**Kick-off: compact guided pneumatic cylinder**

Builders of small assembly machines buy our actuators from the catalogue. They keep asking for a short pneumatic cylinder that guides its own load, so that they can bolt a gripper, stop or press tool straight to it. We plan 4,000 a year.

**Ratings**
- 20 mm bore, 30 mm stroke, air at 6 bar and up to 10 bar.
- At least 130 N of useful push at 6 bar.
- 10 kg payload at the moving face, in any attitude. Top speed 0.8 m/s. The two need not hold together, but the catalogue must say which speed goes with which load.
- It stops itself at both ends, without outside buffers.
- 10 million double strokes, indoors, at 5 to 60 °C.

**Room**
- Retracted, no more than 95 mm long, 95 mm wide and 40 mm high; no more than 1 kg.
- Nothing may stand out behind the rear face, because some customers bolt that face to a plate.

**Interfaces**
- Main mounting: four holes, 20 mm apart along the stroke and 30 mm across, for M5 screws from above or M6 from below, with 9 mm centring sleeves.
- It must also bolt by one side and by its rear end. Those patterns are ours to set.
- Moving face: four M6 threads on the same 20 × 30 mm, with 9 mm sleeves.
- M5 air ports, usable from the top or from one side. Fittings enter 4 mm.
- Two slots for type 8 proximity switches, which sense a magnet. Valve, throttles and switches are the customer's.

**Money**
Works cost should stay under €65 and tooling under €15,000.

We have general machining, grinding, sheet metal, welding and assembly in house. Regular suppliers cover castings, forgings, extrusions, plastic and rubber mouldings, heat treatment, plating and standard components.

---

**What 10 kg does at full stroke**

The bore fixes the thrust. 314 mm² gives 188 N at 6 bar and 314 N at 10 bar. With a 10 mm piston rod, the return side has 236 mm² and gives 141 N at 6 bar. The harder case is 10 kg hanging from the moving face with the stroke out and the cylinder horizontal. The guide has to carry that, because a piston rod in a short bush can't.

**One block, three bores side by side**

A separate cylinder on top of a guide block is the obvious layout. A 20 mm barrel with 2 mm walls is 24 mm high, and 19 mm bushes with the same walls need 23 mm. Together that is 47 mm against a limit of 40 mm.

I therefore put the barrel between two guide rods in one block, with the rods 29 mm to each side. The 9.5 mm between barrel and ball-bush bore takes the mounting holes. The block is 83 mm wide, which leaves 3 mm outside the ball bushes, and 36 mm high, which leaves room for airways above them.

Along the axis, the rear cover zone takes 8.9 mm, the piston with its pads 18.6 mm, the travel 30 mm and the front cover zone 13.5 mm. That makes 71 mm. A 2 mm gap and a 12 mm yoke bring the length to 85 mm.

**Holding the load on 39 mm of rod**

The guide rods may not leave the rear face, so at full stroke only 39 mm of each stays in the block. Two 28 mm ball bushes per rod need 56 mm. With the travel and a 2 mm margin, the block grows to 88 mm and the unit to 102 mm, which is too long.

Two plain bushes 12 mm long would fit, 27 mm apart. Under 10 kg they carry 140 N and 91 N per rod. At a friction coefficient of 0.1 to 0.15 that costs 46 to 69 N of the 188 N, which can leave less than the 130 N we need.

I use one bought ball bush, 12 × 19 × 28, at the front and a wrapped composite bush, 12 × 14 × 8, behind it. Their centres are 19 mm apart, and the load acts 58.5 mm ahead of the ball bush.

- Tail bush: 49 N × 58.5 / 19 = 151 N.
- Ball bush: 151 + 49 = 200 N.
- With the slide's own weight: 155 N and 206 N. The ball bush is rated 510 N static, a safety of 2.5.

Without the tail bush, the last balls at each end would have to take the whole moment of 2.9 N m per rod. The rods are 100Cr6, hardened to 61 HRC for the balls.

**Stopping inside the barrel**

Air cushions need a spear, a seal and a throttle screw at each end, which adds parts and length. A 2.5 mm rubber pad on each piston face is shorter and cheaper. I allow 0.2 J at each end. At an estimated 1,200 N/mm, that energy plus the thrust of 10 bar squeezes the pad 0.9 mm, at 1.1 kN. With 10 kg hanging below as well, it is 1.0 mm and 1.2 kN.

The slide weighs about 0.4 kg, so 0.2 J allows 0.8 m/s with 0.2 kg, 0.5 m/s with 1 kg and 0.19 m/s with 10 kg. The catalogue will print those pairs. The yoke gap of 2 mm exceeds the squeeze. If the rear pad fails, the yoke meets the block before the piston stud reaches the rear cover, which is 2.2 mm away.

**A piston that carries a magnet**

The piston is two turned 6061-T6 halves, each with a U-cup. The rear half's hub passes through the ring magnet and bears on the front half, so the nut's clamping force misses the brittle magnet. An O-ring in the chamfers at that joint seals the stud.

A PTFE ring between the halves touches the barrel after about 0.1 mm of side play; the aluminium lands would touch only after 0.25 mm. Between 20 and 60 °C the ring grows about 0.08 mm more than the bore, within its 0.15 mm of diametral play.

**Closing the ends and bringing in air**

Screwed covers need threads around the barrel, but the switch slots leave only 2.5 mm of wall there. Circlips need no such room. Each end has a 22 mm mouth with the circlip groove, then a 30° ramp into a 21 mm cover seat. The cover's O-ring passes the groove without touching it.

Each chamber has an M5 port in the side and one in the top, joined by a 2.2 mm airway above the guide bore. The top port's core hole opens into the cover seat beyond the cover's rim. At 0.8 m/s the barrel takes 251 cm³/s, which is 66 m/s through that airway. Two M5 plugs close the top ports; the customer moves them to pipe from above. Hoses stay on the fixed block, and switch leads lie in the slots.

**A yoke that lets the rods find their line**

Each rod's flatted end sits in a pocket in the yoke, held by one sunk screw. The pockets have 0.1 to 0.2 mm of play, so the rods settle to their bushes before the screws are tightened.

An aluminium yoke would save about 0.15 kg, but the mass limit doesn't need it. C45 steel gives durable tool threads and bears the guide screws' roughly 150 MPa under the head.

**Making 4,000 a year**

- **Block:** extruded 6063-T6. The die forms the slots and three through bores, so €65 isn't spent milling them from solid. A pressure-casting die with three long cores would strain the tooling budget, and pores could open in the honed barrel. A steel block would weigh about 1.2 kg by itself.
- **Covers, piston halves, guide ring and rods:** turned, with rods ground afterwards. None needs its own tool.
- **Yoke:** milled from bright flat bar.
- **Pads:** compression moulded, both alike, from one small mould.
- **Bought:** bushes, seals, O-rings, circlips, magnet, screws, nut and plugs.

**Assembly and service**

Tail bushes and then ball bushes are pressed in from the front, onto shoulders. The rear cover goes in with its circlip. The piston is built on its rod and pushed in greased from the front, followed by the front cover and circlip. The guide rods are screwed to the yoke and fed into their bushes, and the piston rod's screw joins the yoke to it. All three screws get their final torque with the slide retracted.

For new piston and rod seals, the yoke and front cover come off and the piston leaves through the front. The guide bushes stay in the block, and the rod bush in its cover.

**Check against the brief**

- **Size:** met, 85 × 83 × 36 mm retracted, where 95 × 95 × 40 mm is allowed.
- **Mass:** met, estimated at about 850 g against 1 kg.
- **Bore and stroke:** met, 20 and 30 mm.
- **10 bar:** to be tested for leaks. The thinnest wall beside an airway is 0.9 mm, at the ball-bush bore, so that drilling must run true.
- **130 N push:** to be tested. 188 N leaves 58 N for friction, but under a full side load the tail bushes may take 31 to 47 N of it. That leaves 11 to 27 N for the seals; if they take more, seals with less friction must replace them.
- **10 kg payload:** to be tested. The static safety is 2.5, but the rod tips within its play and may bring the foremost ball near its limit; that ball's load has to be worked out from the bushes' play before release. Loads ahead of the face or off to one side would add to that, so the catalogue will allow them only 5 kg, at up to 50 mm ahead or 5 mm to one side. That puts 171 N on each ball bush in the first case. In the second, the pad brakes slide and load with 1,075 − 314 = 761 N, of which 705 N act on the load. At 5 mm they add 705 × 5 / (2 × 19) = 93 N to the weight's 106 N on each ball bush, at most 199 N in all. A tool bolted on has its centre ahead of the face, so whether 5 kg is enough there is still to be asked of the buyers.
- **0.8 m/s and self-stopping:** to be tested with the pads, at the speed and load pairs above.
- **10 million double strokes:** to be tested. They make 600 km; the ball bush works out at 50 × (620/206)³ = 1,360 km if its rating is for 50 km, and at twice that if it is for 100 km. That sum leaves out the tipping, so the foremost balls' life is open, as are tail-bush wear and the pads.
- **5 to 60 °C:** the guide ring stays free; seals and pads to be tested.
- **Clear rear face:** met. The rods end 2 mm inside it, and 1.1 mm with the pad squeezed.
- **Mounting, tool face and ports:** met. Block and yoke have their holes on 20 × 30 mm with 9 mm sleeve seats, and the ports at least 4.8 mm of full thread for fittings that enter 4 mm. The side has M5 threads on 20 × 26 mm, because M6 would halve the 1.1 mm wall at the ball-bush bore. The rear end has M5 on 38 × 12 mm.
- **Switches:** slots provided; response to be tested.
- **€65 and €15,000:** not costed. The piece cost at 4,000 a year and quotes for the extrusion die and pad mould are needed first. The extrusion, turned parts, shared pad and catalogue bushes serve both limits.

Two dangers remain at the machine. The assembly instructions packed with every cylinder must cover both:

- **Yoke gap:** it closes with full force, and the 25 mm that spares a finger (ISO 13854) would make the unit 85 + 23 = 108 mm long. A guard on the block would have to reach the yoke at full stroke, 103 mm from the rear face, where 95 mm is allowed. The instructions must therefore demand a guard on the machine, around the whole stroke.
- **Vertical load:** it sinks when air is lost. The instructions must demand a pilot-operated check valve that can be vented, at the port of the chamber that bears the load, and a prop while anyone works beneath it.

The guard, the check valve and the prop are parts of the customer's machine, so the model has none of them.

design.py (build123d, millimetres) builds the pieces and their assembly, and ends with product, the parts list, where each made piece names the folder of its shop programs. Its other words: bodies: what moves as one, the first standing still; joins: how the copies of a body hold; joints: a tree, each at 0 in the pose drawn; flexible: thin and springy; stops: copies that meet at the end of a range; order: each copy with the way it comes from, and how far; show: about six seconds of the product at work; stands: false if it is held, hung or bolted down; mounted: what a wall, door or bench holds; carries: the load of its use; yearly: how many are made in a year; spec: the ratings, loads, sizes and flows of such a product; drives: what moves each axis; tools: tool points with their payload.

FILE: design.py
"""Guided pneumatic cylinder: 20 mm bore, 30 mm stroke, elastic cushions, magnetic piston, recirculating ball guide, 10 bar."""
import math

from build123d import *


# ---- Cylinder
BORE, STROKE = 20, 30
WORKING_BAR, HIGHEST_BAR = 6, 10
EDGE_BREAK, LEAD_IN = 0.3, 0.5  # chamfers on edges, and on mouths and ends that go together
SEAL_RAMP = 30  # degrees, where a seal has to pass
DRILL_POINT = 140  # degrees, carbide drills
CORE, PITCH = {5: 4.2, 6: 5}, {5: 0.8, 6: 1}  # tap drills and pitches of M5 and M6
THREAD_SINK = 0.2  # countersink beyond a thread's crest
TAP_LEAD, TAP_ROOM = 2.5, 1.5  # pitches: a blind hole is tapped past its full thread by the tap's lead

# ---- Body: x runs from the rear face along the piston's axis
BODY_L, BODY_W, BODY_H = 71, 83, 36
BODY_CHAMFER = 0.8
SLOT_Y, SLOT_MOUTH, SLOT_DEPTH, SLOT_LIP, SLOT_R = 4.15, 5.5, 5.5, 1.8, 0.2  # T-slots for type 8 proximity switches
SLOT_W = 6.5  # under the lips
GUIDE_Y, GUIDE_TUNNEL = 29, 13  # the guide rods' extruded tunnels
BUSH_SEAT_DEPTH, TAIL_SEAT_DEPTH = 28.5, 37.5  # shoulders of the ball bush and of the tail bush, both seats H7
VENT_DEPTH = 1.2  # vee grooves let the tunnels breathe when the rear face is bolted to a plate
CLIP_BORE, CLIP_BORE_DEPTH = 22, 3.3  # wider than a cover's O-ring, which passes the circlip groove without touching
COVER_SEAT, REAR_SEAT_DEPTH, FRONT_SEAT_DEPTH = 21, 11, 15.5  # H8; its inner end is the ring room into which the port opens
CLIP_GROOVE, CLIP_SLOT, CLIP_EDGE = 23, 1.1, 1.5  # groove for a DIN 472 circlip 22 x 1
MOUNT_X, MOUNT_Y = (25, 45), 15
MOUNT_HOLE, MOUNT_COUNTERBORE, MOUNT_COUNTERBORE_DEPTH = 5.1, 9, 5.7  # passes an ISO 4762 M5 from above, and is the core of the M6 below
MOUNT_THREAD, MOUNT_THREAD_L = 6, 12  # M6 from below
SLEEVE, SLEEVE_DEPTH = 9, 2.1  # H7 recess for a 9 mm centring sleeve
SIDE_Z = 13  # side mounting, above and below the guide
END_Y, END_Z = 19, 6  # end mounting in the rear face, between the barrel, the guides and the rear airway
SIDE_THREAD, SIDE_THREAD_L = 5, 9  # M5 in the side and in the end
SIDE_SLEEVE, SIDE_SLEEVE_DEPTH = 7, 1.6  # H7 recess for a 7 mm centring sleeve
PORT_X, PORT_Y, PORT_THREAD = (10.5, 57), 12.2, 5  # M5 air ports
FACE_PORT_THREAD_L, FACE_PORT_DEPTH = 5.4, 20  # the plug goes in flush
SIDE_PORT_Z, SIDE_PORT_THREAD_L = 11.5, 4.8  # ISO 16030 M5, for fittings that enter 4
AIRWAY, AIRWAY_DEPTH = 2.2, 28  # from the side port over the guide to the face port
PLUG_KEY = 2.5
PLUG_L = 5

# ---- Yoke: x runs from its rear face
YOKE_T, YOKE_W, YOKE_H, YOKE_GAP = 12, 81, 34, 2  # the gap closes with the full force: the machine has to guard it
YOKE_CORNER_CHAMFER, YOKE_END_CHAMFER, YOKE_EDGE_CHAMFER = 1, 1.6, 0.4
ROD_SEAT_DEPTH, ROD_SEAT_R = 2, 2.5  # pockets that hold each rod by its flats while its screw is turned
GUIDE_FLOAT, ROD_FLOAT = 0.1, 0.2  # play in them, so that the rods line up with their bushes
GUIDE_SCREW, ROD_SCREW, SCREW_L = 6, 5, 12  # ISO 4762
SCREW_HOLE = {5: (5.5, 10, 5.4), 6: (6.6, 11, 6.4)}  # clearance hole, counterbore and its depth
TOOL_Z = (MOUNT_X[1] - MOUNT_X[0]) / 2  # the tooling threads repeat the underside's pattern

# ---- Rods
GUIDE_D, GUIDE_FIT, GUIDE_FLATS = 12, 0.005, 10  # h6
GUIDE_L, GUIDE_LEAD_IN = 73, 0.8  # ends 2 inside the rear face, clear of a mounting plate while the pad is squeezed
ROD_D, ROD_FIT, ROD_FLATS = 10, 0.02, 8  # f7
FLATS_L = 3
ROD_THREAD_L = 9
STUD, STUD_FIT, STUD_THREAD_L, STUD_PAST_NUT = 6, 0.02, 5.5, 0.8  # M6-6h on an f7 journal
STUD_RELIEF, STUD_RELIEF_L = 4.6, 2
NUT_H = 3  # ISO 4035 M6

# ---- Piston: the rear half's hub bears on the floor of the front half's magnet pocket; z runs outward from the middle
PISTON_D, PISTON_GAP = 19.5, 3  # the gap between the halves is the guide ring's groove
HUB_D = 10.5  # passes freely through the magnet
MAGNET_D, MAGNET_BORE, MAGNET_T, MAGNET_PLAY = 15, 11, 2.8, 0.2  # glued into its pocket, where it bears no load
SKIRT_L = 2.9  # the pocket's wall, on which the guide ring sits; it stops short of the rear half
PISTON_WALL, PISTON_FLANGE = 0.8, 1.5  # behind and before the seal
CUP_ROOT, CUP_GROOVE, CUP_H = 14, 3, 2.55  # U-cup 20 x 14 x 2.55 and its groove
LIP_PRELOAD = 0.2  # a free lip stands out by this
GASKET_CORD, GASKET_VEE = 1, 1  # the halves' chamfers press O-ring 6 x 1 onto the stud
RING_FIT, RING_W = 0.15, 2.8  # the guide ring stays free in the barrel at 60 C
RING_BORE, RING_SEAT_FIT = 17, 0.04  # the ring bears after 0.1 of side play, the piston's lands only after 0.25
PAD_D, PAD_T = 19, 2.5  # 90 Shore A, 1200 N/mm: takes 0.2 J and the thrust of 10 bar in 0.9 mm, at 1.1 kN
COLLAR_D, COLLAR_L = 8.5, 1  # the pad's web lies round it, caught by the rod's shoulder or the nut
PAD_GROOVES, PAD_GROOVE_W, PAD_GROOVE_DEPTH = 3, 2, 0.8  # let air behind a pad that rests on its cover

# ---- Covers: z runs inward from the face that bears on the circlip
FRONT_COVER_FIT, REAR_COVER_FIT = 0.05, 0.1  # only the front one centres the rod
FLANGE_FIT = 0.15  # the flange lies between the circlip and the cone that leads into the seat
COVER_END_PLAY = 0.15  # lets the circlip spring home
COVER_NOSE = 19
REAR_COVER_L, REAR_RIM_L, FRONT_RIM_L = 6.4, 5.4, 8
NUT_ROOM = 12.5  # the pads have the same opening
STUD_CLEAR = YOKE_GAP + 0.2  # to the nut room's floor: in a crash the yoke lands on the body first
ORING_BORE, ORING_CORD = 18, 1.5
ORING_ROOT, ORING_GROOVE, ORING_LAND = 18.6, 2, 2.4  # 20 % squeeze
ROD_PASSAGE, WIPER_MOUTH, SEAL_LAND = 10.4, 12, 1
ROD_SEAL_D, ROD_SEAL_GROOVE, ROD_SEAL_H, ROD_WIPER_L = 14, 3.2, 2.8, 1.2  # rod seal 10 x 14 and its groove
ROD_BUSH_D, ROD_BUSH_L = 12, 6  # wrapped bush 10 x 12 x 6 in an H7 seat

# ---- Bought guide parts and circlips
BALL_BUSH_D, BALL_BUSH_L = 19, 28  # KH1228-PP, with a wiping seal at each end
TAIL_BUSH_D, TAIL_BUSH_L = 14, 8  # wrapped bush 12 x 14 x 8: holds the rod's tail when an overhung load would tip the ball bush
BUSH_JOINT, BUSH_PLAY = 0.2, 0.03  # a wrapped bush's butt joint, and its bore's oversize once pressed in
PRESS = 0.045  # interference of the bought bushes
CLIP_T, CLIP_LUG, CLIP_BACK, CLIP_HOLE, CLIP_GAP = 1, 4.2, 2.5, 2, 5.1  # DIN 472 22 x 1

# ---- What follows from these, with the slide retracted
AXIS_Z = BODY_H / 2
COVER_X = CLIP_EDGE + CLIP_T  # a cover's outer face, from the body's end
WALL_Z = PISTON_GAP / 2  # a half's inner face, from the piston's middle
CUP_Z = WALL_Z + PISTON_WALL  # a seal's heel, likewise
PAD_Z = CUP_Z + CUP_GROOVE + PISTON_FLANGE  # a pad's back, likewise
HALF_L = PAD_Z + COLLAR_L
PISTON_X = COVER_X + REAR_COVER_L + PAD_T + PAD_Z
FRONT_COVER_L = BODY_L - COVER_X - (PISTON_X + PAD_Z + PAD_T + STROKE)
YOKE_X = BODY_L + YOKE_GAP
ROD_END_X = YOKE_X + ROD_SEAT_DEPTH
ROD_L = ROD_END_X - PISTON_X - HALF_L  # from the shoulder to the yoke
STUD_L = 2 * HALF_L + NUT_H + STUD_PAST_NUT
NUT_ROOM_DEPTH = COLLAR_L + NUT_H + STUD_PAST_NUT - PAD_T + STUD_CLEAR
RAMP = 1 / math.tan(math.radians(SEAL_RAMP))  # a ramp's length for each mm that it rises
MOUTH_RAMP_L = EDGE_BREAK * RAMP
FLATS_RAMP_L = (ROD_D - ROD_FIT - ROD_FLATS) / 2 * RAMP
FLANGE_D = CLIP_BORE - FLANGE_FIT
FLANGE_L = CLIP_BORE_DEPTH + FLANGE_FIT / 2 * RAMP - COVER_END_PLAY - COVER_X
MOUNT_HOLES = [(x, side * MOUNT_Y) for x in MOUNT_X for side in (-1, 1)]
SIDE_HOLES = [(x, side * SIDE_Z) for x in MOUNT_X for side in (-1, 1)]
END_HOLES = [(y, z) for y in (-END_Y, END_Y) for z in (-END_Z, END_Z)]
TOOL_HOLES = [(y, z) for y in (-MOUNT_Y, MOUNT_Y) for z in (-TOOL_Z, TOOL_Z)]
GUIDE_SEAT, ROD_SEAT = (GUIDE_FLATS + GUIDE_FLOAT, GUIDE_D + GUIDE_FLOAT), (ROD_FLATS + ROD_FLOAT, ROD_D + ROD_FLOAT)
YOKE_RODS = [(-GUIDE_Y, GUIDE_SEAT, GUIDE_SCREW), (0, ROD_SEAT, ROD_SCREW), (GUIDE_Y, GUIDE_SEAT, GUIDE_SCREW)]  # y, seat, screw
PUSH_AREA = math.pi / 4 * BORE**2
UP = (Align.CENTER, Align.CENTER, Align.MIN)


def point_length(d):
    return d / 2 / math.tan(math.radians(DRILL_POINT / 2))


def tap_depth(thread, full_length):
    return full_length + TAP_LEAD * PITCH[thread]


def core_depth(thread, full_length):
    return tap_depth(thread, full_length) + TAP_ROOM * PITCH[thread]


def turned(*outline):
    """The solid that an outline of (radius, z) sweeps about Z."""
    with BuildPart() as solid:
        with BuildSketch(Plane.XZ):
            with BuildLine():
                Polyline(*outline, close=True)
            make_face()
        revolve(axis=Axis.Z)
    return solid.part


def drilled(d, depth):
    """A blind hole with the drill's point, from z = 0 down."""
    return turned((0, 0), (d / 2, 0), (d / 2, -depth), (0, -depth - point_length(d)))


def recess(d, depth, chamfer_by):
    """A flat-bottomed hole with a chamfered mouth, from z = 0 down."""
    return turned((0, 0), (d / 2 + chamfer_by, 0), (d / 2, -chamfer_by), (d / 2, -depth), (0, -depth))


def tapped(thread, full_length):
    """A blind tapped hole with its countersink, from z = 0 down."""
    with BuildPart() as hole:
        add(drilled(CORE[thread], core_depth(thread, full_length)))
        add(recess(thread, tap_depth(thread, full_length), THREAD_SINK))
    return hole.part


def barrel_end(seat_depth):
    """The mouth with its circlip groove, a ramp into the cover seat, and a ramp into the barrel, from z = 0 down."""
    mouth, groove, seat, barrel = CLIP_BORE / 2, CLIP_GROOVE / 2, COVER_SEAT / 2, BORE / 2
    barrel_depth = seat_depth + (seat - barrel) * RAMP
    return turned((0, 0), (mouth + EDGE_BREAK, 0), (mouth, -MOUTH_RAMP_L),
                  (mouth, -CLIP_EDGE), (groove, -CLIP_EDGE), (groove, -CLIP_EDGE - CLIP_SLOT), (mouth, -CLIP_EDGE - CLIP_SLOT),
                  (mouth, -CLIP_BORE_DEPTH), (seat, -CLIP_BORE_DEPTH - (mouth - seat) * RAMP),
                  (seat, -seat_depth), (barrel, -barrel_depth), (0, -barrel_depth))


def body_section():
    """The extrusion's outline, with the two switch slots."""
    with BuildSketch() as section:
        Rectangle(BODY_W, BODY_H)
        chamfer(section.vertices(), BODY_CHAMFER)
        with Locations((-SLOT_Y, BODY_H / 2), (SLOT_Y, BODY_H / 2)):
            Rectangle(SLOT_MOUTH, SLOT_DEPTH, align=(Align.CENTER, Align.MAX), mode=Mode.SUBTRACT)
            with Locations((0, -SLOT_LIP)):
                Rectangle(SLOT_W, SLOT_DEPTH - SLOT_LIP, align=(Align.CENTER, Align.MAX), mode=Mode.SUBTRACT)
        fillet([v for v in section.vertices() if abs(v.X) < SLOT_Y + SLOT_W], SLOT_R)
    return section.sketch


def make_body():
    rear, front = Plane.YZ.reverse(), Plane.YZ.offset(BODY_L)
    top, underside = Plane.XY.offset(BODY_H / 2), Plane((0, 0, -BODY_H / 2), x_dir=(1, 0, 0), z_dir=(0, 0, -1))
    mounting_side, port_side = Plane.XZ.offset(BODY_W / 2), Plane((0, BODY_W / 2, SIDE_PORT_Z), x_dir=(1, 0, 0), z_dir=(0, 1, 0))
    with BuildPart() as body:
        with BuildSketch(Plane.YZ):
            add(body_section())
            Circle(BORE / 2, mode=Mode.SUBTRACT)
            with GridLocations(2 * GUIDE_Y, 0, 2, 1):
                Circle(GUIDE_TUNNEL / 2, mode=Mode.SUBTRACT)
        extrude(amount=BODY_L)
        with Locations(rear):
            add(barrel_end(REAR_SEAT_DEPTH), mode=Mode.SUBTRACT)
            with GridLocations(2 * GUIDE_Y, 0, 2, 1):
                CounterSinkHole(GUIDE_TUNNEL / 2, GUIDE_TUNNEL / 2 + LEAD_IN, counter_sink_angle=90)
        with BuildSketch(Plane.XZ.offset(GUIDE_Y), Plane.XZ.offset(-BODY_W / 2)):  # from each tunnel out to the side
            RegularPolygon(VENT_DEPTH, 4)
        extrude(amount=BODY_W / 2 - GUIDE_Y, mode=Mode.SUBTRACT)
        with Locations(front):
            add(barrel_end(FRONT_SEAT_DEPTH), mode=Mode.SUBTRACT)
            with GridLocations(2 * GUIDE_Y, 0, 2, 1):
                add(recess(BALL_BUSH_D, BUSH_SEAT_DEPTH, LEAD_IN), mode=Mode.SUBTRACT)
                with Locations((0, 0, -BUSH_SEAT_DEPTH)):
                    add(recess(TAIL_BUSH_D, TAIL_SEAT_DEPTH - BUSH_SEAT_DEPTH, LEAD_IN), mode=Mode.SUBTRACT)
        with Locations(top):
            with Locations(*MOUNT_HOLES):
                CounterBoreHole(MOUNT_HOLE / 2, MOUNT_COUNTERBORE / 2, MOUNT_COUNTERBORE_DEPTH)
            with Locations(*[(x, PORT_Y) for x in PORT_X]):  # each face port's core hole cuts into its cover seat, beyond the cover's rim
                add(drilled(CORE[PORT_THREAD], FACE_PORT_DEPTH), mode=Mode.SUBTRACT)
                add(tapped(PORT_THREAD, FACE_PORT_THREAD_L), mode=Mode.SUBTRACT)
        with Locations(underside), Locations(*MOUNT_HOLES):
            Hole(MOUNT_THREAD / 2, tap_depth(MOUNT_THREAD, MOUNT_THREAD_L))
            add(recess(SLEEVE, SLEEVE_DEPTH, EDGE_BREAK), mode=Mode.SUBTRACT)
        for face, holes in ((mounting_side, SIDE_HOLES), (rear, END_HOLES)):
            with Locations(face), Locations(*holes):
                add(tapped(SIDE_THREAD, SIDE_THREAD_L), mode=Mode.SUBTRACT)
                add(recess(SIDE_SLEEVE, SIDE_SLEEVE_DEPTH, EDGE_BREAK), mode=Mode.SUBTRACT)
        with Locations(port_side), Locations(*[(x, 0) for x in PORT_X]):
            add(drilled(AIRWAY, AIRWAY_DEPTH), mode=Mode.SUBTRACT)
            add(tapped(PORT_THREAD, SIDE_PORT_THREAD_L), mode=Mode.SUBTRACT)
    return body.part


def rod_seat(width, height):
    """A pocket with a chamfered mouth for a rod's flatted end, from z = 0 down."""
    with BuildPart() as pocket:
        with BuildSketch():
            RectangleRounded(width, height, ROD_SEAT_R)
        extrude(amount=-ROD_SEAT_DEPTH)
        with BuildSketch(Plane.XY.reverse()):
            RectangleRounded(width + 2 * EDGE_BREAK, height + 2 * EDGE_BREAK, ROD_SEAT_R + EDGE_BREAK)
        extrude(amount=EDGE_BREAK, taper=45)
    return pocket.part


def make_yoke():
    rear, front = Plane.YZ.reverse(), Plane.YZ.offset(YOKE_T)
    with BuildPart() as yoke:
        with BuildSketch(Plane.YZ) as face:
            Rectangle(YOKE_W, YOKE_H)
            chamfer(face.vertices(), YOKE_CORNER_CHAMFER)
        extrude(amount=YOKE_T)
        for plane, across, along, by in ((Plane.XY, YOKE_W, YOKE_H, YOKE_END_CHAMFER), (Plane.XZ, YOKE_H, YOKE_W, YOKE_EDGE_CHAMFER)):
            with BuildSketch(plane) as edge_on:  # the chamfers of both faces: at the ends, then along the long edges
                Rectangle(YOKE_T, across, align=(Align.MIN, Align.CENTER))
                chamfer(edge_on.vertices(), by)
            extrude(amount=along, both=True, mode=Mode.INTERSECT)
        for y, seat, screw in YOKE_RODS:
            hole, counterbore, depth = SCREW_HOLE[screw]
            with Locations(rear), Locations((y, 0)):
                add(rod_seat(*seat), mode=Mode.SUBTRACT)
            with Locations(front), Locations((y, 0)):
                Hole(hole / 2)
                add(recess(counterbore, depth, EDGE_BREAK), mode=Mode.SUBTRACT)
        with Locations(front), Locations(*TOOL_HOLES):
            Hole(MOUNT_THREAD / 2)
            add(recess(SLEEVE, SLEEVE_DEPTH, EDGE_BREAK), mode=Mode.SUBTRACT)
        with Locations(rear), Locations(*TOOL_HOLES):
            CounterSinkHole(MOUNT_THREAD / 2, MOUNT_THREAD / 2 + THREAD_SINK, counter_sink_angle=90)
    return yoke.part


def yoke_end(screw, flats, d, ramp):
    """What a rod loses at the yoke: its tapped hole and two flats, from z = 0 down."""
    with BuildPart() as cut:
        with BuildSketch(Plane.XZ):
            with BuildLine():
                Polyline((flats / 2, 0), (flats / 2, -FLATS_L), (d / 2, -FLATS_L - ramp), (d, -FLATS_L - ramp), (d, 0), close=True)
            make_face()
            mirror(about=Plane.YZ)
        extrude(amount=d, both=True)
        add(tapped(screw, ROD_THREAD_L))
    return cut.part


def make_guide_rod():
    with BuildPart() as rod:
        Cylinder((GUIDE_D - GUIDE_FIT) / 2, GUIDE_L, align=UP)
        chamfer(rod.faces().sort_by(Axis.Z)[0].edges(), GUIDE_LEAD_IN)  # enters the seals, the balls and the tail bush
        chamfer(rod.faces().sort_by(Axis.Z)[-1].edges(), EDGE_BREAK)
        with Locations((0, 0, GUIDE_L)):
            add(yoke_end(GUIDE_SCREW, GUIDE_FLATS, GUIDE_D, ramp=0), mode=Mode.SUBTRACT)
    return rod.part


def make_piston_rod():
    r, stud, relief = (ROD_D - ROD_FIT) / 2, (STUD - STUD_FIT) / 2, STUD_RELIEF / 2
    thread_end, start = STUD_THREAD_L - STUD_L, stud - relief
    with BuildPart() as rod:
        with BuildSketch(Plane.XZ):
            with BuildLine():
                Polyline((0, -STUD_L), (relief, -STUD_L), (STUD / 2, start - STUD_L), (STUD / 2, thread_end),
                         (relief, thread_end), (relief, thread_end + STUD_RELIEF_L), (stud, thread_end + STUD_RELIEF_L + start),
                         (stud, 0), (r, 0), (r, ROD_L - MOUTH_RAMP_L), (r - EDGE_BREAK, ROD_L), (0, ROD_L), close=True)
            make_face()
        revolve(axis=Axis.Z)
        with Locations((0, 0, ROD_L)):
            add(yoke_end(ROD_SCREW, ROD_FLATS, ROD_D - ROD_FIT, ramp=FLATS_RAMP_L), mode=Mode.SUBTRACT)  # the rod seal slides up the ramps
    return rod.part


def piston_disc():
    """What both halves share: the seal's groove, the pad's collar and the bore for the stud."""
    with BuildPart() as disc:
        with Locations((0, 0, WALL_Z)):
            Cylinder(PISTON_D / 2, PAD_Z - WALL_Z, align=UP)
        chamfer(disc.faces().sort_by(Axis.Z)[-1].edge(), EDGE_BREAK)  # lead-in for the seal
        with Locations((0, 0, PAD_Z)):
            Cylinder(COLLAR_D / 2, COLLAR_L, align=UP)
        with BuildSketch(Plane.XZ), Locations((CUP_ROOT / 2, CUP_Z)):
            Rectangle(PISTON_D, CUP_GROOVE, align=Align.MIN)
        revolve(axis=Axis.Z, mode=Mode.SUBTRACT)
        with Locations((0, 0, HALF_L)):
            CounterSinkHole(STUD / 2, STUD / 2 + THREAD_SINK, counter_sink_angle=90)
    return disc.part


def make_piston_half():
    with BuildPart() as half:
        add(piston_disc())
        Cylinder(HUB_D / 2, PISTON_GAP)
        chamfer(half.faces().sort_by(Axis.Z)[0].edge(), EDGE_BREAK)
        with Locations(Plane.XY.offset(-WALL_Z).reverse()):
            CounterSinkHole(STUD / 2, STUD / 2 + GASKET_VEE, counter_sink_angle=90)
    return half.part


def make_piston_front_half():
    with BuildPart() as half:
        add(piston_disc())
        with Locations((0, 0, WALL_Z - SKIRT_L)):
            Cylinder((RING_BORE - RING_SEAT_FIT) / 2, SKIRT_L, align=UP)
        chamfer(half.faces().sort_by(Axis.Z)[0].edge(), EDGE_BREAK)
        with Locations(Plane.XY.offset(WALL_Z - SKIRT_L).reverse()):
            add(recess(MAGNET_D + MAGNET_PLAY, SKIRT_L, EDGE_BREAK), mode=Mode.SUBTRACT)
        with Locations(Plane.XY.offset(WALL_Z).reverse()):
            CounterSinkHole(STUD / 2, STUD / 2 + GASKET_VEE, counter_sink_angle=90)
    return half.part


def make_guide_ring():
    with BuildPart() as ring:
        Cylinder((BORE - RING_FIT) / 2, RING_W, align=UP)
        Hole(RING_BORE / 2)
        chamfer(ring.faces().sort_by(Axis.Z)[-1].edges(), EDGE_BREAK)
    return ring.part


def make_cushion_pad():
    with BuildPart() as pad:
        Cylinder(PAD_D / 2, PAD_T, align=UP)
        with Locations((0, 0, PAD_T)):
            CounterBoreHole(COLLAR_D / 2, NUT_ROOM / 2, PAD_T - COLLAR_L)
        with BuildSketch(Plane.XY.offset(PAD_T)), PolarLocations(PAD_D / 2, PAD_GROOVES):
            Rectangle(PAD_D / 2, PAD_GROOVE_W)
        extrude(amount=-PAD_GROOVE_DEPTH, mode=Mode.SUBTRACT)
    return pad.part


def cover_blank(length, rim_length, fit):
    """A cover's outside: the flange with its cone, the rim with its O-ring groove, and the nose that the pad lands on."""
    flange, rim, root, nose = FLANGE_D / 2, (COVER_SEAT - fit) / 2, ORING_ROOT / 2, COVER_NOSE / 2
    groove_end = ORING_LAND + ORING_GROOVE
    return turned((0, 0), (flange, 0), (flange, FLANGE_L), (rim, FLANGE_L + (flange - rim) * RAMP),
                  (rim, ORING_LAND), (root, ORING_LAND), (root, groove_end), (rim, groove_end),
                  (rim, rim_length - LEAD_IN), (rim - EDGE_BREAK / 2, rim_length), (nose, rim_length),
                  (nose, length - EDGE_BREAK), (nose - EDGE_BREAK, length), (0, length))


def make_rear_cover():
    with BuildPart() as cover:
        add(cover_blank(REAR_COVER_L, REAR_RIM_L, REAR_COVER_FIT))
        with Locations((0, 0, REAR_COVER_L)):
            add(recess(NUT_ROOM, NUT_ROOM_DEPTH, EDGE_BREAK), mode=Mode.SUBTRACT)
    return cover.part


def make_front_cover():
    with BuildPart() as cover:
        add(cover_blank(FRONT_COVER_L, FRONT_RIM_L, FRONT_COVER_FIT))
        Hole(ROD_PASSAGE / 2)
        with Locations((0, 0, FRONT_COVER_L)):
            add(recess(ROD_BUSH_D, ROD_BUSH_L, EDGE_BREAK), mode=Mode.SUBTRACT)
        with Locations((0, 0, SEAL_LAND)):
            Cylinder(ROD_SEAL_D / 2, ROD_SEAL_GROOVE, align=UP, mode=Mode.SUBTRACT)
        with Locations(Plane.XY.reverse()):
            add(recess(WIPER_MOUTH, SEAL_LAND, EDGE_BREAK), mode=Mode.SUBTRACT)
    return cover.part


# ---- Bought parts
def u_cup(inside, outside, h):
    """A lip seal's outline from the heel's outer corner over both free lips to the heel's inner corner."""
    a, b = inside / 2, outside / 2
    w = b - a
    return [(b - 0.05 * w, 0), (b - 0.05 * w, 0.4 * h), (b + LIP_PRELOAD, 0.85 * h), (b - 0.2 * w, h), (b - 0.4 * w, 0.5 * h),
            (a + 0.4 * w, 0.5 * h), (a + 0.2 * w, h), (a - LIP_PRELOAD, 0.85 * h), (a + 0.05 * w, 0.4 * h), (a + 0.05 * w, 0)]


def make_piston_seal():
    return turned(*u_cup(CUP_ROOT, BORE, CUP_H))


def make_rod_seal():
    wiper = [(ROD_D / 2 - LIP_PRELOAD, -ROD_WIPER_L), (ROD_D / 2 + LIP_PRELOAD, -ROD_WIPER_L), (WIPER_MOUTH / 2 - LIP_PRELOAD / 2, 0)]
    return turned(*u_cup(ROD_D, ROD_SEAL_D, ROD_SEAL_H), *wiper)


def make_o_ring(bore, cord):
    with BuildPart() as ring:
        Torus((bore + cord) / 2, cord / 2)
    return ring.part


def make_ball_bush():
    with BuildPart() as bush:
        Cylinder((BALL_BUSH_D + PRESS) / 2, BALL_BUSH_L, align=UP)
        chamfer(bush.edges().filter_by(GeomType.CIRCLE), LEAD_IN)
        for end in (Plane.XY.reverse(), Plane.XY.offset(BALL_BUSH_L)):  # the seals lie a little inside the drawn sleeve
            with Locations(end):
                CounterBoreHole(GUIDE_D / 2 + 0.02, (GUIDE_D + BALL_BUSH_D) / 4, LEAD_IN)
    return bush.part


def wrapped_bush(bore, outside, length):
    """Its joint lies at -x, to the side of the load."""
    with BuildPart() as bush:
        Cylinder((outside + PRESS) / 2, length, align=UP)
        Hole((bore + BUSH_PLAY) / 2)
        chamfer(bush.edges().filter_by(GeomType.CIRCLE), BUSH_JOINT)
        Box(outside, BUSH_JOINT, length, align=(Align.MAX, Align.CENTER, Align.MIN), mode=Mode.SUBTRACT)
    return bush.part


def make_rod_bush():
    return wrapped_bush(ROD_D, ROD_BUSH_D, ROD_BUSH_L)


def make_tail_bush():
    return wrapped_bush(GUIDE_D, TAIL_BUSH_D, TAIL_BUSH_L)


def make_magnet():
    with BuildPart() as magnet:
        Cylinder(MAGNET_D / 2, MAGNET_T, align=UP)
        Hole(MAGNET_BORE / 2)
        chamfer(magnet.edges().filter_by(GeomType.CIRCLE), EDGE_BREAK)
    return magnet.part


def make_circlip():
    outer = CLIP_GROOVE / 2
    reach, across = outer - CLIP_LUG + CLIP_HOLE, CLIP_GAP / 2 + CLIP_HOLE  # a plier hole from the middle of the ring, and of the gap
    turn = math.asin(across / reach)
    with BuildPart() as ring:
        with BuildSketch() as flat:
            Circle(outer + CLIP_BACK)
            with Locations((0, -0.2 * CLIP_BACK)):
                Circle(outer - 0.8 * CLIP_BACK, mode=Mode.SUBTRACT)  # off centre: the ring thins towards its lugs
            with Locations(Rot(0, 0, math.degrees(turn))), Locations((-CLIP_GAP / 4, -outer)):
                Rectangle(2 * CLIP_HOLE + CLIP_GAP / 2, 2 * CLIP_LUG)
            mirror(about=Plane.YZ)
            Circle(outer, mode=Mode.INTERSECT)
            Rectangle(CLIP_GAP, 2 * outer, align=(Align.CENTER, Align.MAX), mode=Mode.SUBTRACT)
            fillet(flat.vertices(), 0.2 * CLIP_BACK)
            with Locations(*[(side * across, -reach * math.cos(turn)) for side in (-1, 1)]):
                Circle(CLIP_HOLE / 2, mode=Mode.SUBTRACT)
        extrude(amount=CLIP_T)
    return ring.part


def make_cap_screw(d, head, key):
    with BuildPart() as screw:
        Cylinder(head / 2, d, align=UP)
        Cylinder(d / 2, SCREW_L, align=(Align.CENTER, Align.CENTER, Align.MAX))
        chamfer([screw.faces().sort_by(Axis.Z)[end].edge() for end in (0, -1)], LEAD_IN)
        with BuildSketch(Plane.XY.offset(d)):
            RegularPolygon(key / 2, 6, major_radius=False)
        extrude(amount=-0.55 * d, mode=Mode.SUBTRACT)
    return screw.part


def make_nut(across_flats):
    with BuildPart() as nut:
        Cylinder(0.58 * across_flats, NUT_H, align=UP)
        chamfer(nut.edges().filter_by(GeomType.CIRCLE), 0.08 * across_flats)
        with BuildSketch():
            RegularPolygon(across_flats / 2, 6, major_radius=False)
        extrude(amount=NUT_H, mode=Mode.INTERSECT)
        Hole(STUD / 2)
    return nut.part


def make_port_plug():
    with BuildPart() as plug:
        Cylinder(PORT_THREAD / 2, PLUG_L, align=(Align.CENTER, Align.CENTER, Align.MAX))
        chamfer(plug.edges().filter_by(GeomType.CIRCLE), LEAD_IN)
        with BuildSketch():
            RegularPolygon(PLUG_KEY / 2, 6, major_radius=False)
        extrude(amount=-PLUG_L / 2, mode=Mode.SUBTRACT)
        add(drilled(0.98 * PLUG_KEY, PLUG_L / 2), mode=Mode.SUBTRACT)
        add(recess(0.98 * PLUG_KEY, PLUG_L / 2, EDGE_BREAK), mode=Mode.SUBTRACT)  # the socket's mouth is countersunk
    return plug.part


def forward(x, y=0):
    """A round piece on the rods' plane, its z toward the yoke."""
    return Location(Plane((x, y, AXIS_Z), x_dir=(0, 1, 0), z_dir=(1, 0, 0)))


def backward(x, y=0):
    """The same, its z toward the rear."""
    return Location(Plane((x, y, AXIS_Z), x_dir=(0, -1, 0), z_dir=(-1, 0, 0)))


def screw_seat(y, screw):
    return forward(YOKE_X + YOKE_T - SCREW_HOLE[screw][2], y)


if __name__ == "__main__":
    guides = (-GUIDE_Y, GUIDE_Y)
    pad, cup = make_cushion_pad(), make_piston_seal()
    circlip, o_ring = make_circlip(), make_o_ring(ORING_BORE, ORING_CORD)
    ball_bush, tail_bush, guide_rod, plug = make_ball_bush(), make_tail_bush(), make_guide_rod(), make_port_plug()
    guide_screw = make_cap_screw(GUIDE_SCREW, head=10, key=5)
    o_ring_x = COVER_X + ORING_LAND + ORING_GROOVE / 2
    assembly = Compound(children=[
        Location((0, 0, AXIS_Z)) * make_body(),  # Body-1
        *[forward(BODY_L - BUSH_SEAT_DEPTH, y) * ball_bush for y in guides],  # Ball bush
        *[forward(BODY_L - TAIL_SEAT_DEPTH, y) * tail_bush for y in guides],  # Tail bush
        forward(COVER_X) * make_rear_cover(),  # Rear cover-1
        forward(o_ring_x) * o_ring,  # Cover O-ring-1
        forward(CLIP_EDGE) * circlip,  # Cover circlip-1
        backward(BODY_L - COVER_X) * make_front_cover(),  # Front cover-1
        backward(BODY_L - o_ring_x) * o_ring,  # Cover O-ring-2
        backward(BODY_L - CLIP_EDGE) * circlip,  # Cover circlip-2
        forward(BODY_L - COVER_X - FRONT_COVER_L) * make_rod_bush(),  # Rod bush-1
        backward(BODY_L - COVER_X - SEAL_LAND) * make_rod_seal(),  # Rod seal-1
        *[Location((x, PORT_Y, BODY_H)) * plug for x in PORT_X],  # Port plug
        forward(PISTON_X + HALF_L) * make_piston_rod(),  # Piston rod-1
        backward(PISTON_X) * make_piston_half(),  # Piston half-1
        forward(PISTON_X) * make_piston_front_half(),  # Piston front half-1
        *[way(PISTON_X) * Location((0, 0, CUP_Z)) * cup for way in (backward, forward)],  # Piston seal
        *[way(PISTON_X) * Location((0, 0, PAD_Z)) * pad for way in (backward, forward)],  # Cushion pad
        forward(PISTON_X + WALL_Z) * make_o_ring(STUD, GASKET_CORD),  # Piston gasket-1
        backward(PISTON_X + WALL_Z) * make_magnet(),  # Magnet-1
        forward(PISTON_X - RING_W / 2) * make_guide_ring(),  # Guide ring-1
        backward(PISTON_X - HALF_L) * make_nut(across_flats=10),  # Piston nut-1
        Location((YOKE_X, 0, AXIS_Z)) * make_yoke(),  # Yoke-1
        *[forward(ROD_END_X - GUIDE_L, y) * guide_rod for y in guides],  # Guide rod
        *[screw_seat(y, GUIDE_SCREW) * guide_screw for y in guides],  # Guide rod screw
        screw_seat(0, ROD_SCREW) * make_cap_screw(ROD_SCREW, head=8.5, key=4),  # Piston rod screw-1
    ])

FROM_FRONT, FROM_REAR, FROM_ABOVE = [1, 0, 0], [-1, 0, 0], [0, 0, 1]
TOOL_POINT = [YOKE_X + YOKE_T, 0, AXIS_Z]

product = {
    "name": "Guided pneumatic cylinder, 20 mm bore, 30 mm stroke, ball guide",
    "yearly": 4000,
    "pieces": {
        "Body": {"folder": "body", "material": "aluminium 6063-T6", "finish": "anodised aluminium"},
        "Yoke": {"folder": "yoke", "material": "steel C45", "finish": "#6b737b steel"},  # zinc plated and passivated blue-grey
        "Guide rod": {"folder": "guide_rod", "material": "bearing steel 100Cr6", "finish": "ground steel"},
        "Piston rod": {"folder": "piston_rod", "material": "stainless steel 303", "finish": "ground stainless steel"},
        "Piston half": {"folder": "piston_half", "material": "aluminium 6061-T6", "finish": "aluminium"},
        "Piston front half": {"folder": "piston_front_half", "material": "aluminium 6061-T6", "finish": "aluminium"},
        "Guide ring": {"folder": "guide_ring", "material": "PTFE", "finish": "white plastic"},
        "Cushion pad": {"folder": "cushion_pad", "material": "rubber NBR", "finish": "black rubber"},
        "Front cover": {"folder": "front_cover", "material": "aluminium 6061-T6", "finish": "anodised aluminium"},
        "Rear cover": {"folder": "rear_cover", "material": "aluminium 6061-T6", "finish": "anodised aluminium"},
        "Ball bush": {"bought": "compact linear ball bush KH1228-PP, 12 x 19 x 28, sealed at both ends, 620 N dynamic, 510 N static", "material": "bearing steel", "finish": "ground steel", "grams": 18},
        "Tail bush": {"bought": "wrapped composite bush 12 x 14 x 8", "material": "mild steel strip with sintered bronze and PTFE lining", "finish": "tin-plated steel", "grams": 2.4},
        "Rod bush": {"bought": "wrapped composite bush 10 x 12 x 6", "material": "mild steel strip with sintered bronze and PTFE lining", "finish": "tin-plated steel", "grams": 1.6},
        "Rod seal": {"bought": "pneumatic rod seal 10 x 14 x 2.8 with wiper lip, polyurethane u-cup, 16 bar", "material": "polyurethane rubber, 90 Shore A", "finish": "blue rubber", "grams": 0.3},
        "Piston seal": {"bought": "pneumatic piston seal 20 x 14 x 2.55, NBR u-cup, 16 bar", "material": "rubber NBR", "finish": "black rubber", "grams": 0.4},
        "Cover O-ring": {"bought": f"ORING {ORING_BORE}x{ORING_CORD}", "material": "rubber NBR"},
        "Piston gasket": {"bought": f"ORING {STUD}x{GASKET_CORD}", "material": "rubber NBR"},
        "Cover circlip": {"bought": "bore circlip DIN 472 22 x 1, groove 23 x 1.1", "material": "spring steel", "finish": "blackened spring steel", "grams": 1, "flexible": True},
        "Magnet": {"bought": "ring magnet 15 x 11 x 2.8, magnetised along, plastic-bonded neodymium", "material": "neodymium", "finish": "dark grey", "grams": 1.3},
        "Piston nut": {"bought": f"ISO4035 M{STUD}"},  # 2.5 N m; nut and screws are also held by locking compound, which is no join here
        "Guide rod screw": {"bought": f"ISO4762 M{GUIDE_SCREW}x{SCREW_L}"},  # 8 N m, tightened with the slide retracted
        "Piston rod screw": {"bought": f"ISO4762 M{ROD_SCREW}x{SCREW_L}"},  # 4 N m, likewise
        "Port plug": {"bought": f"ISO4026 M{PORT_THREAD}x{PLUG_L}", "finish": "zinc steel"},  # sealed and locked flush by thread sealant, which is no piece here
    },
    "bodies": {
        "housing": ["Body-1"],
        "slide": ["Yoke-1", "Guide rod-1", "Guide rod-2", "Guide rod screw-1", "Guide rod screw-2", "Piston rod screw-1", "Piston rod-1",
                  "Piston half-1", "Piston front half-1", "Piston seal-1", "Piston seal-2", "Cushion pad-1", "Cushion pad-2",
                  "Piston gasket-1", "Magnet-1", "Guide ring-1", "Piston nut-1"],
    },
    "joins": [
        *[[f"{bush}-{k}", "Body-1", "press"] for bush in ("Ball bush", "Tail bush") for k in (1, 2)],
        ["Rod bush-1", "Front cover-1", "press"],
        ["Magnet-1", "Piston front half-1", "glue"],
    ],
    "joints": [{"name": "stroke", "type": "slide", "on": "housing", "moves": "slide", "at": [PISTON_X, 0, AXIS_Z], "axis": [1, 0, 0], "range": [0, STROKE]}],
    "stops": [
        {"joint": "stroke", "at": 0, "between": ["Cushion pad-1", "Rear cover-1"]},
        {"joint": "stroke", "at": STROKE, "between": ["Cushion pad-2", "Front cover-1"]},
    ],
    # Supply: air at 2 to 10 bar from an outside 5/2 valve. The rear side port extends the yoke (188 N at 6 bar), the front one retracts it (141 N).
    # There are no electrics: the user's proximity switches go into the two slots and sense the magnet.
    # The barrel and the rear piston half are the drive, and the ratings are those of extending; retracting gives three quarters
    "drives": [{"joint": "stroke", "by": ["Body-1", "Piston half-1"], "rated": round(PUSH_AREA * WORKING_BAR / 10), "peak": round(PUSH_AREA * HIGHEST_BAR / 10), "speed": 800, "brake": False}],
    # Top speed and payload don't hold together: the machine's exhaust throttles keep the energy at each end to the cushions' 0.2 J.
    # With the slide's own 0.4 kg, that allows 0.8 m/s with 0.2 kg, 0.5 m/s with 1 kg and 0.19 m/s with 10 kg.
    # At full stroke, 10 kg at the yoke's face puts 206 N on each ball bush (static safety 2.5), and 7 kg at 50 mm ahead of it 236 N (2.2).
    "tools": [{"on": "Yoke-1", "at": TOOL_POINT, "payload_kg": 10}],
    "order": [
        {"put": ["Body-1"]},
        {"put": ["Tail bush-1", "Tail bush-2"], "from": FROM_FRONT, "travel": 45},
        {"put": ["Ball bush-1", "Ball bush-2"], "from": FROM_FRONT, "travel": 35},
        {"group": "rear end", "steps": [
            {"put": ["Rear cover-1"]},
            {"put": ["Cover O-ring-1"], "from": FROM_FRONT, "travel": 10}]},
        {"put": ["@rear end"], "from": FROM_REAR, "travel": 15},
        {"put": ["Cover circlip-1"], "from": FROM_REAR, "travel": 10},
        {"group": "rear half", "steps": [
            {"put": ["Piston half-1"]},
            {"put": ["Piston seal-1"], "from": FROM_REAR, "travel": 10},
            {"put": ["Cushion pad-1"], "from": FROM_REAR, "travel": 5}]},
        {"group": "front half", "steps": [
            {"put": ["Piston front half-1"]},
            {"put": ["Magnet-1"], "from": FROM_REAR, "travel": 10},
            {"put": ["Guide ring-1"], "from": FROM_REAR, "travel": 10},
            {"put": ["Piston seal-2"], "from": FROM_FRONT, "travel": 10},
            {"put": ["Cushion pad-2"], "from": FROM_FRONT, "travel": 5}]},
        {"group": "piston", "steps": [
            {"put": ["Piston rod-1"]},
            {"put": ["@front half"], "from": FROM_REAR, "travel": 25},
            {"put": ["Piston gasket-1"], "from": FROM_REAR, "travel": 20},
            {"put": ["@rear half"], "from": FROM_REAR, "travel": 20},
            {"put": ["Piston nut-1"], "from": FROM_REAR, "travel": 10}]},
        {"put": ["@piston"], "from": FROM_FRONT, "travel": 70},  # greased; its seals first touch on the ramp into the barrel
        {"group": "front end", "steps": [
            {"put": ["Front cover-1"]},
            {"put": ["Rod bush-1"], "from": FROM_REAR, "travel": 12},
            {"put": ["Rod seal-1"], "from": FROM_FRONT, "travel": 10},
            {"put": ["Cover O-ring-2"], "from": FROM_REAR, "travel": 15}]},
        {"put": ["@front end"], "from": FROM_FRONT, "travel": 25},
        {"put": ["Cover circlip-2"], "from": FROM_FRONT, "travel": 10},
        {"group": "guide", "steps": [
            {"put": ["Yoke-1"]},
            {"put": ["Guide rod-1", "Guide rod-2"], "from": FROM_REAR, "travel": 10},
            {"put": ["Guide rod screw-1", "Guide rod screw-2"], "from": FROM_FRONT, "travel": 25}]},
        {"put": ["@guide"], "from": FROM_FRONT, "travel": 80},
        {"put": ["Piston rod screw-1"], "from": FROM_FRONT, "travel": 25},
        {"put": ["Port plug-1", "Port plug-2"], "from": FROM_ABOVE, "travel": 10},
    ],
    "show": [
        {"move": {"stroke": STROKE}, "seconds": 1.5},
        {"move": {"stroke": 0}, "seconds": 1.5},
        {"move": {"stroke": STROKE}, "seconds": 0.7},
        {"move": {"stroke": STROKE}, "seconds": 0.8},
        {"move": {"stroke": 0}, "seconds": 0.7},
        {"move": {"stroke": 0}, "seconds": 0.8},
    ],
    "stands": False,
    "mounted": ["Body-1"],
    "carries": [{"on": ["Yoke-1"], "newtons": 100}],
    "spec": {
        "size": [YOKE_X + YOKE_T, BODY_W, BODY_H],
        "grams": 850,
        "mates": [["Body-1", f"M{PORT_THREAD}"], ["Body-1", f"M{MOUNT_THREAD}"], ["Yoke-1", f"M{MOUNT_THREAD}"]],
        "work": [{"drive": "stroke", "by": "fluid", "out": "stroke", "travel": STROKE, "newtons": 130, "rated": round(PUSH_AREA * WORKING_BAR / 10)}],
        "loads": [{"in": "Body-1", "bar": HIGHEST_BAR}, {"joint": "stroke", "newtons": round(PUSH_AREA * HIGHEST_BAR / 10)}],
        "flows": [  # each side port to its chamber; the valve is outside, so both are open all through the stroke
            {"of": "air", "bar": HIGHEST_BAR, "in": [PORT_X[0], BODY_W / 2 - 2, AXIS_Z + SIDE_PORT_Z], "out": [PISTON_X, 0, AXIS_Z], "open": {"stroke": STROKE}, "bore": 2},
            {"of": "air", "bar": HIGHEST_BAR, "in": [PORT_X[1], BODY_W / 2 - 2, AXIS_Z + SIDE_PORT_Z], "out": [PISTON_X + STROKE, (BORE + ROD_D) / 4, AXIS_Z], "open": {"stroke": 0}, "bore": 2},
        ],
    },
}
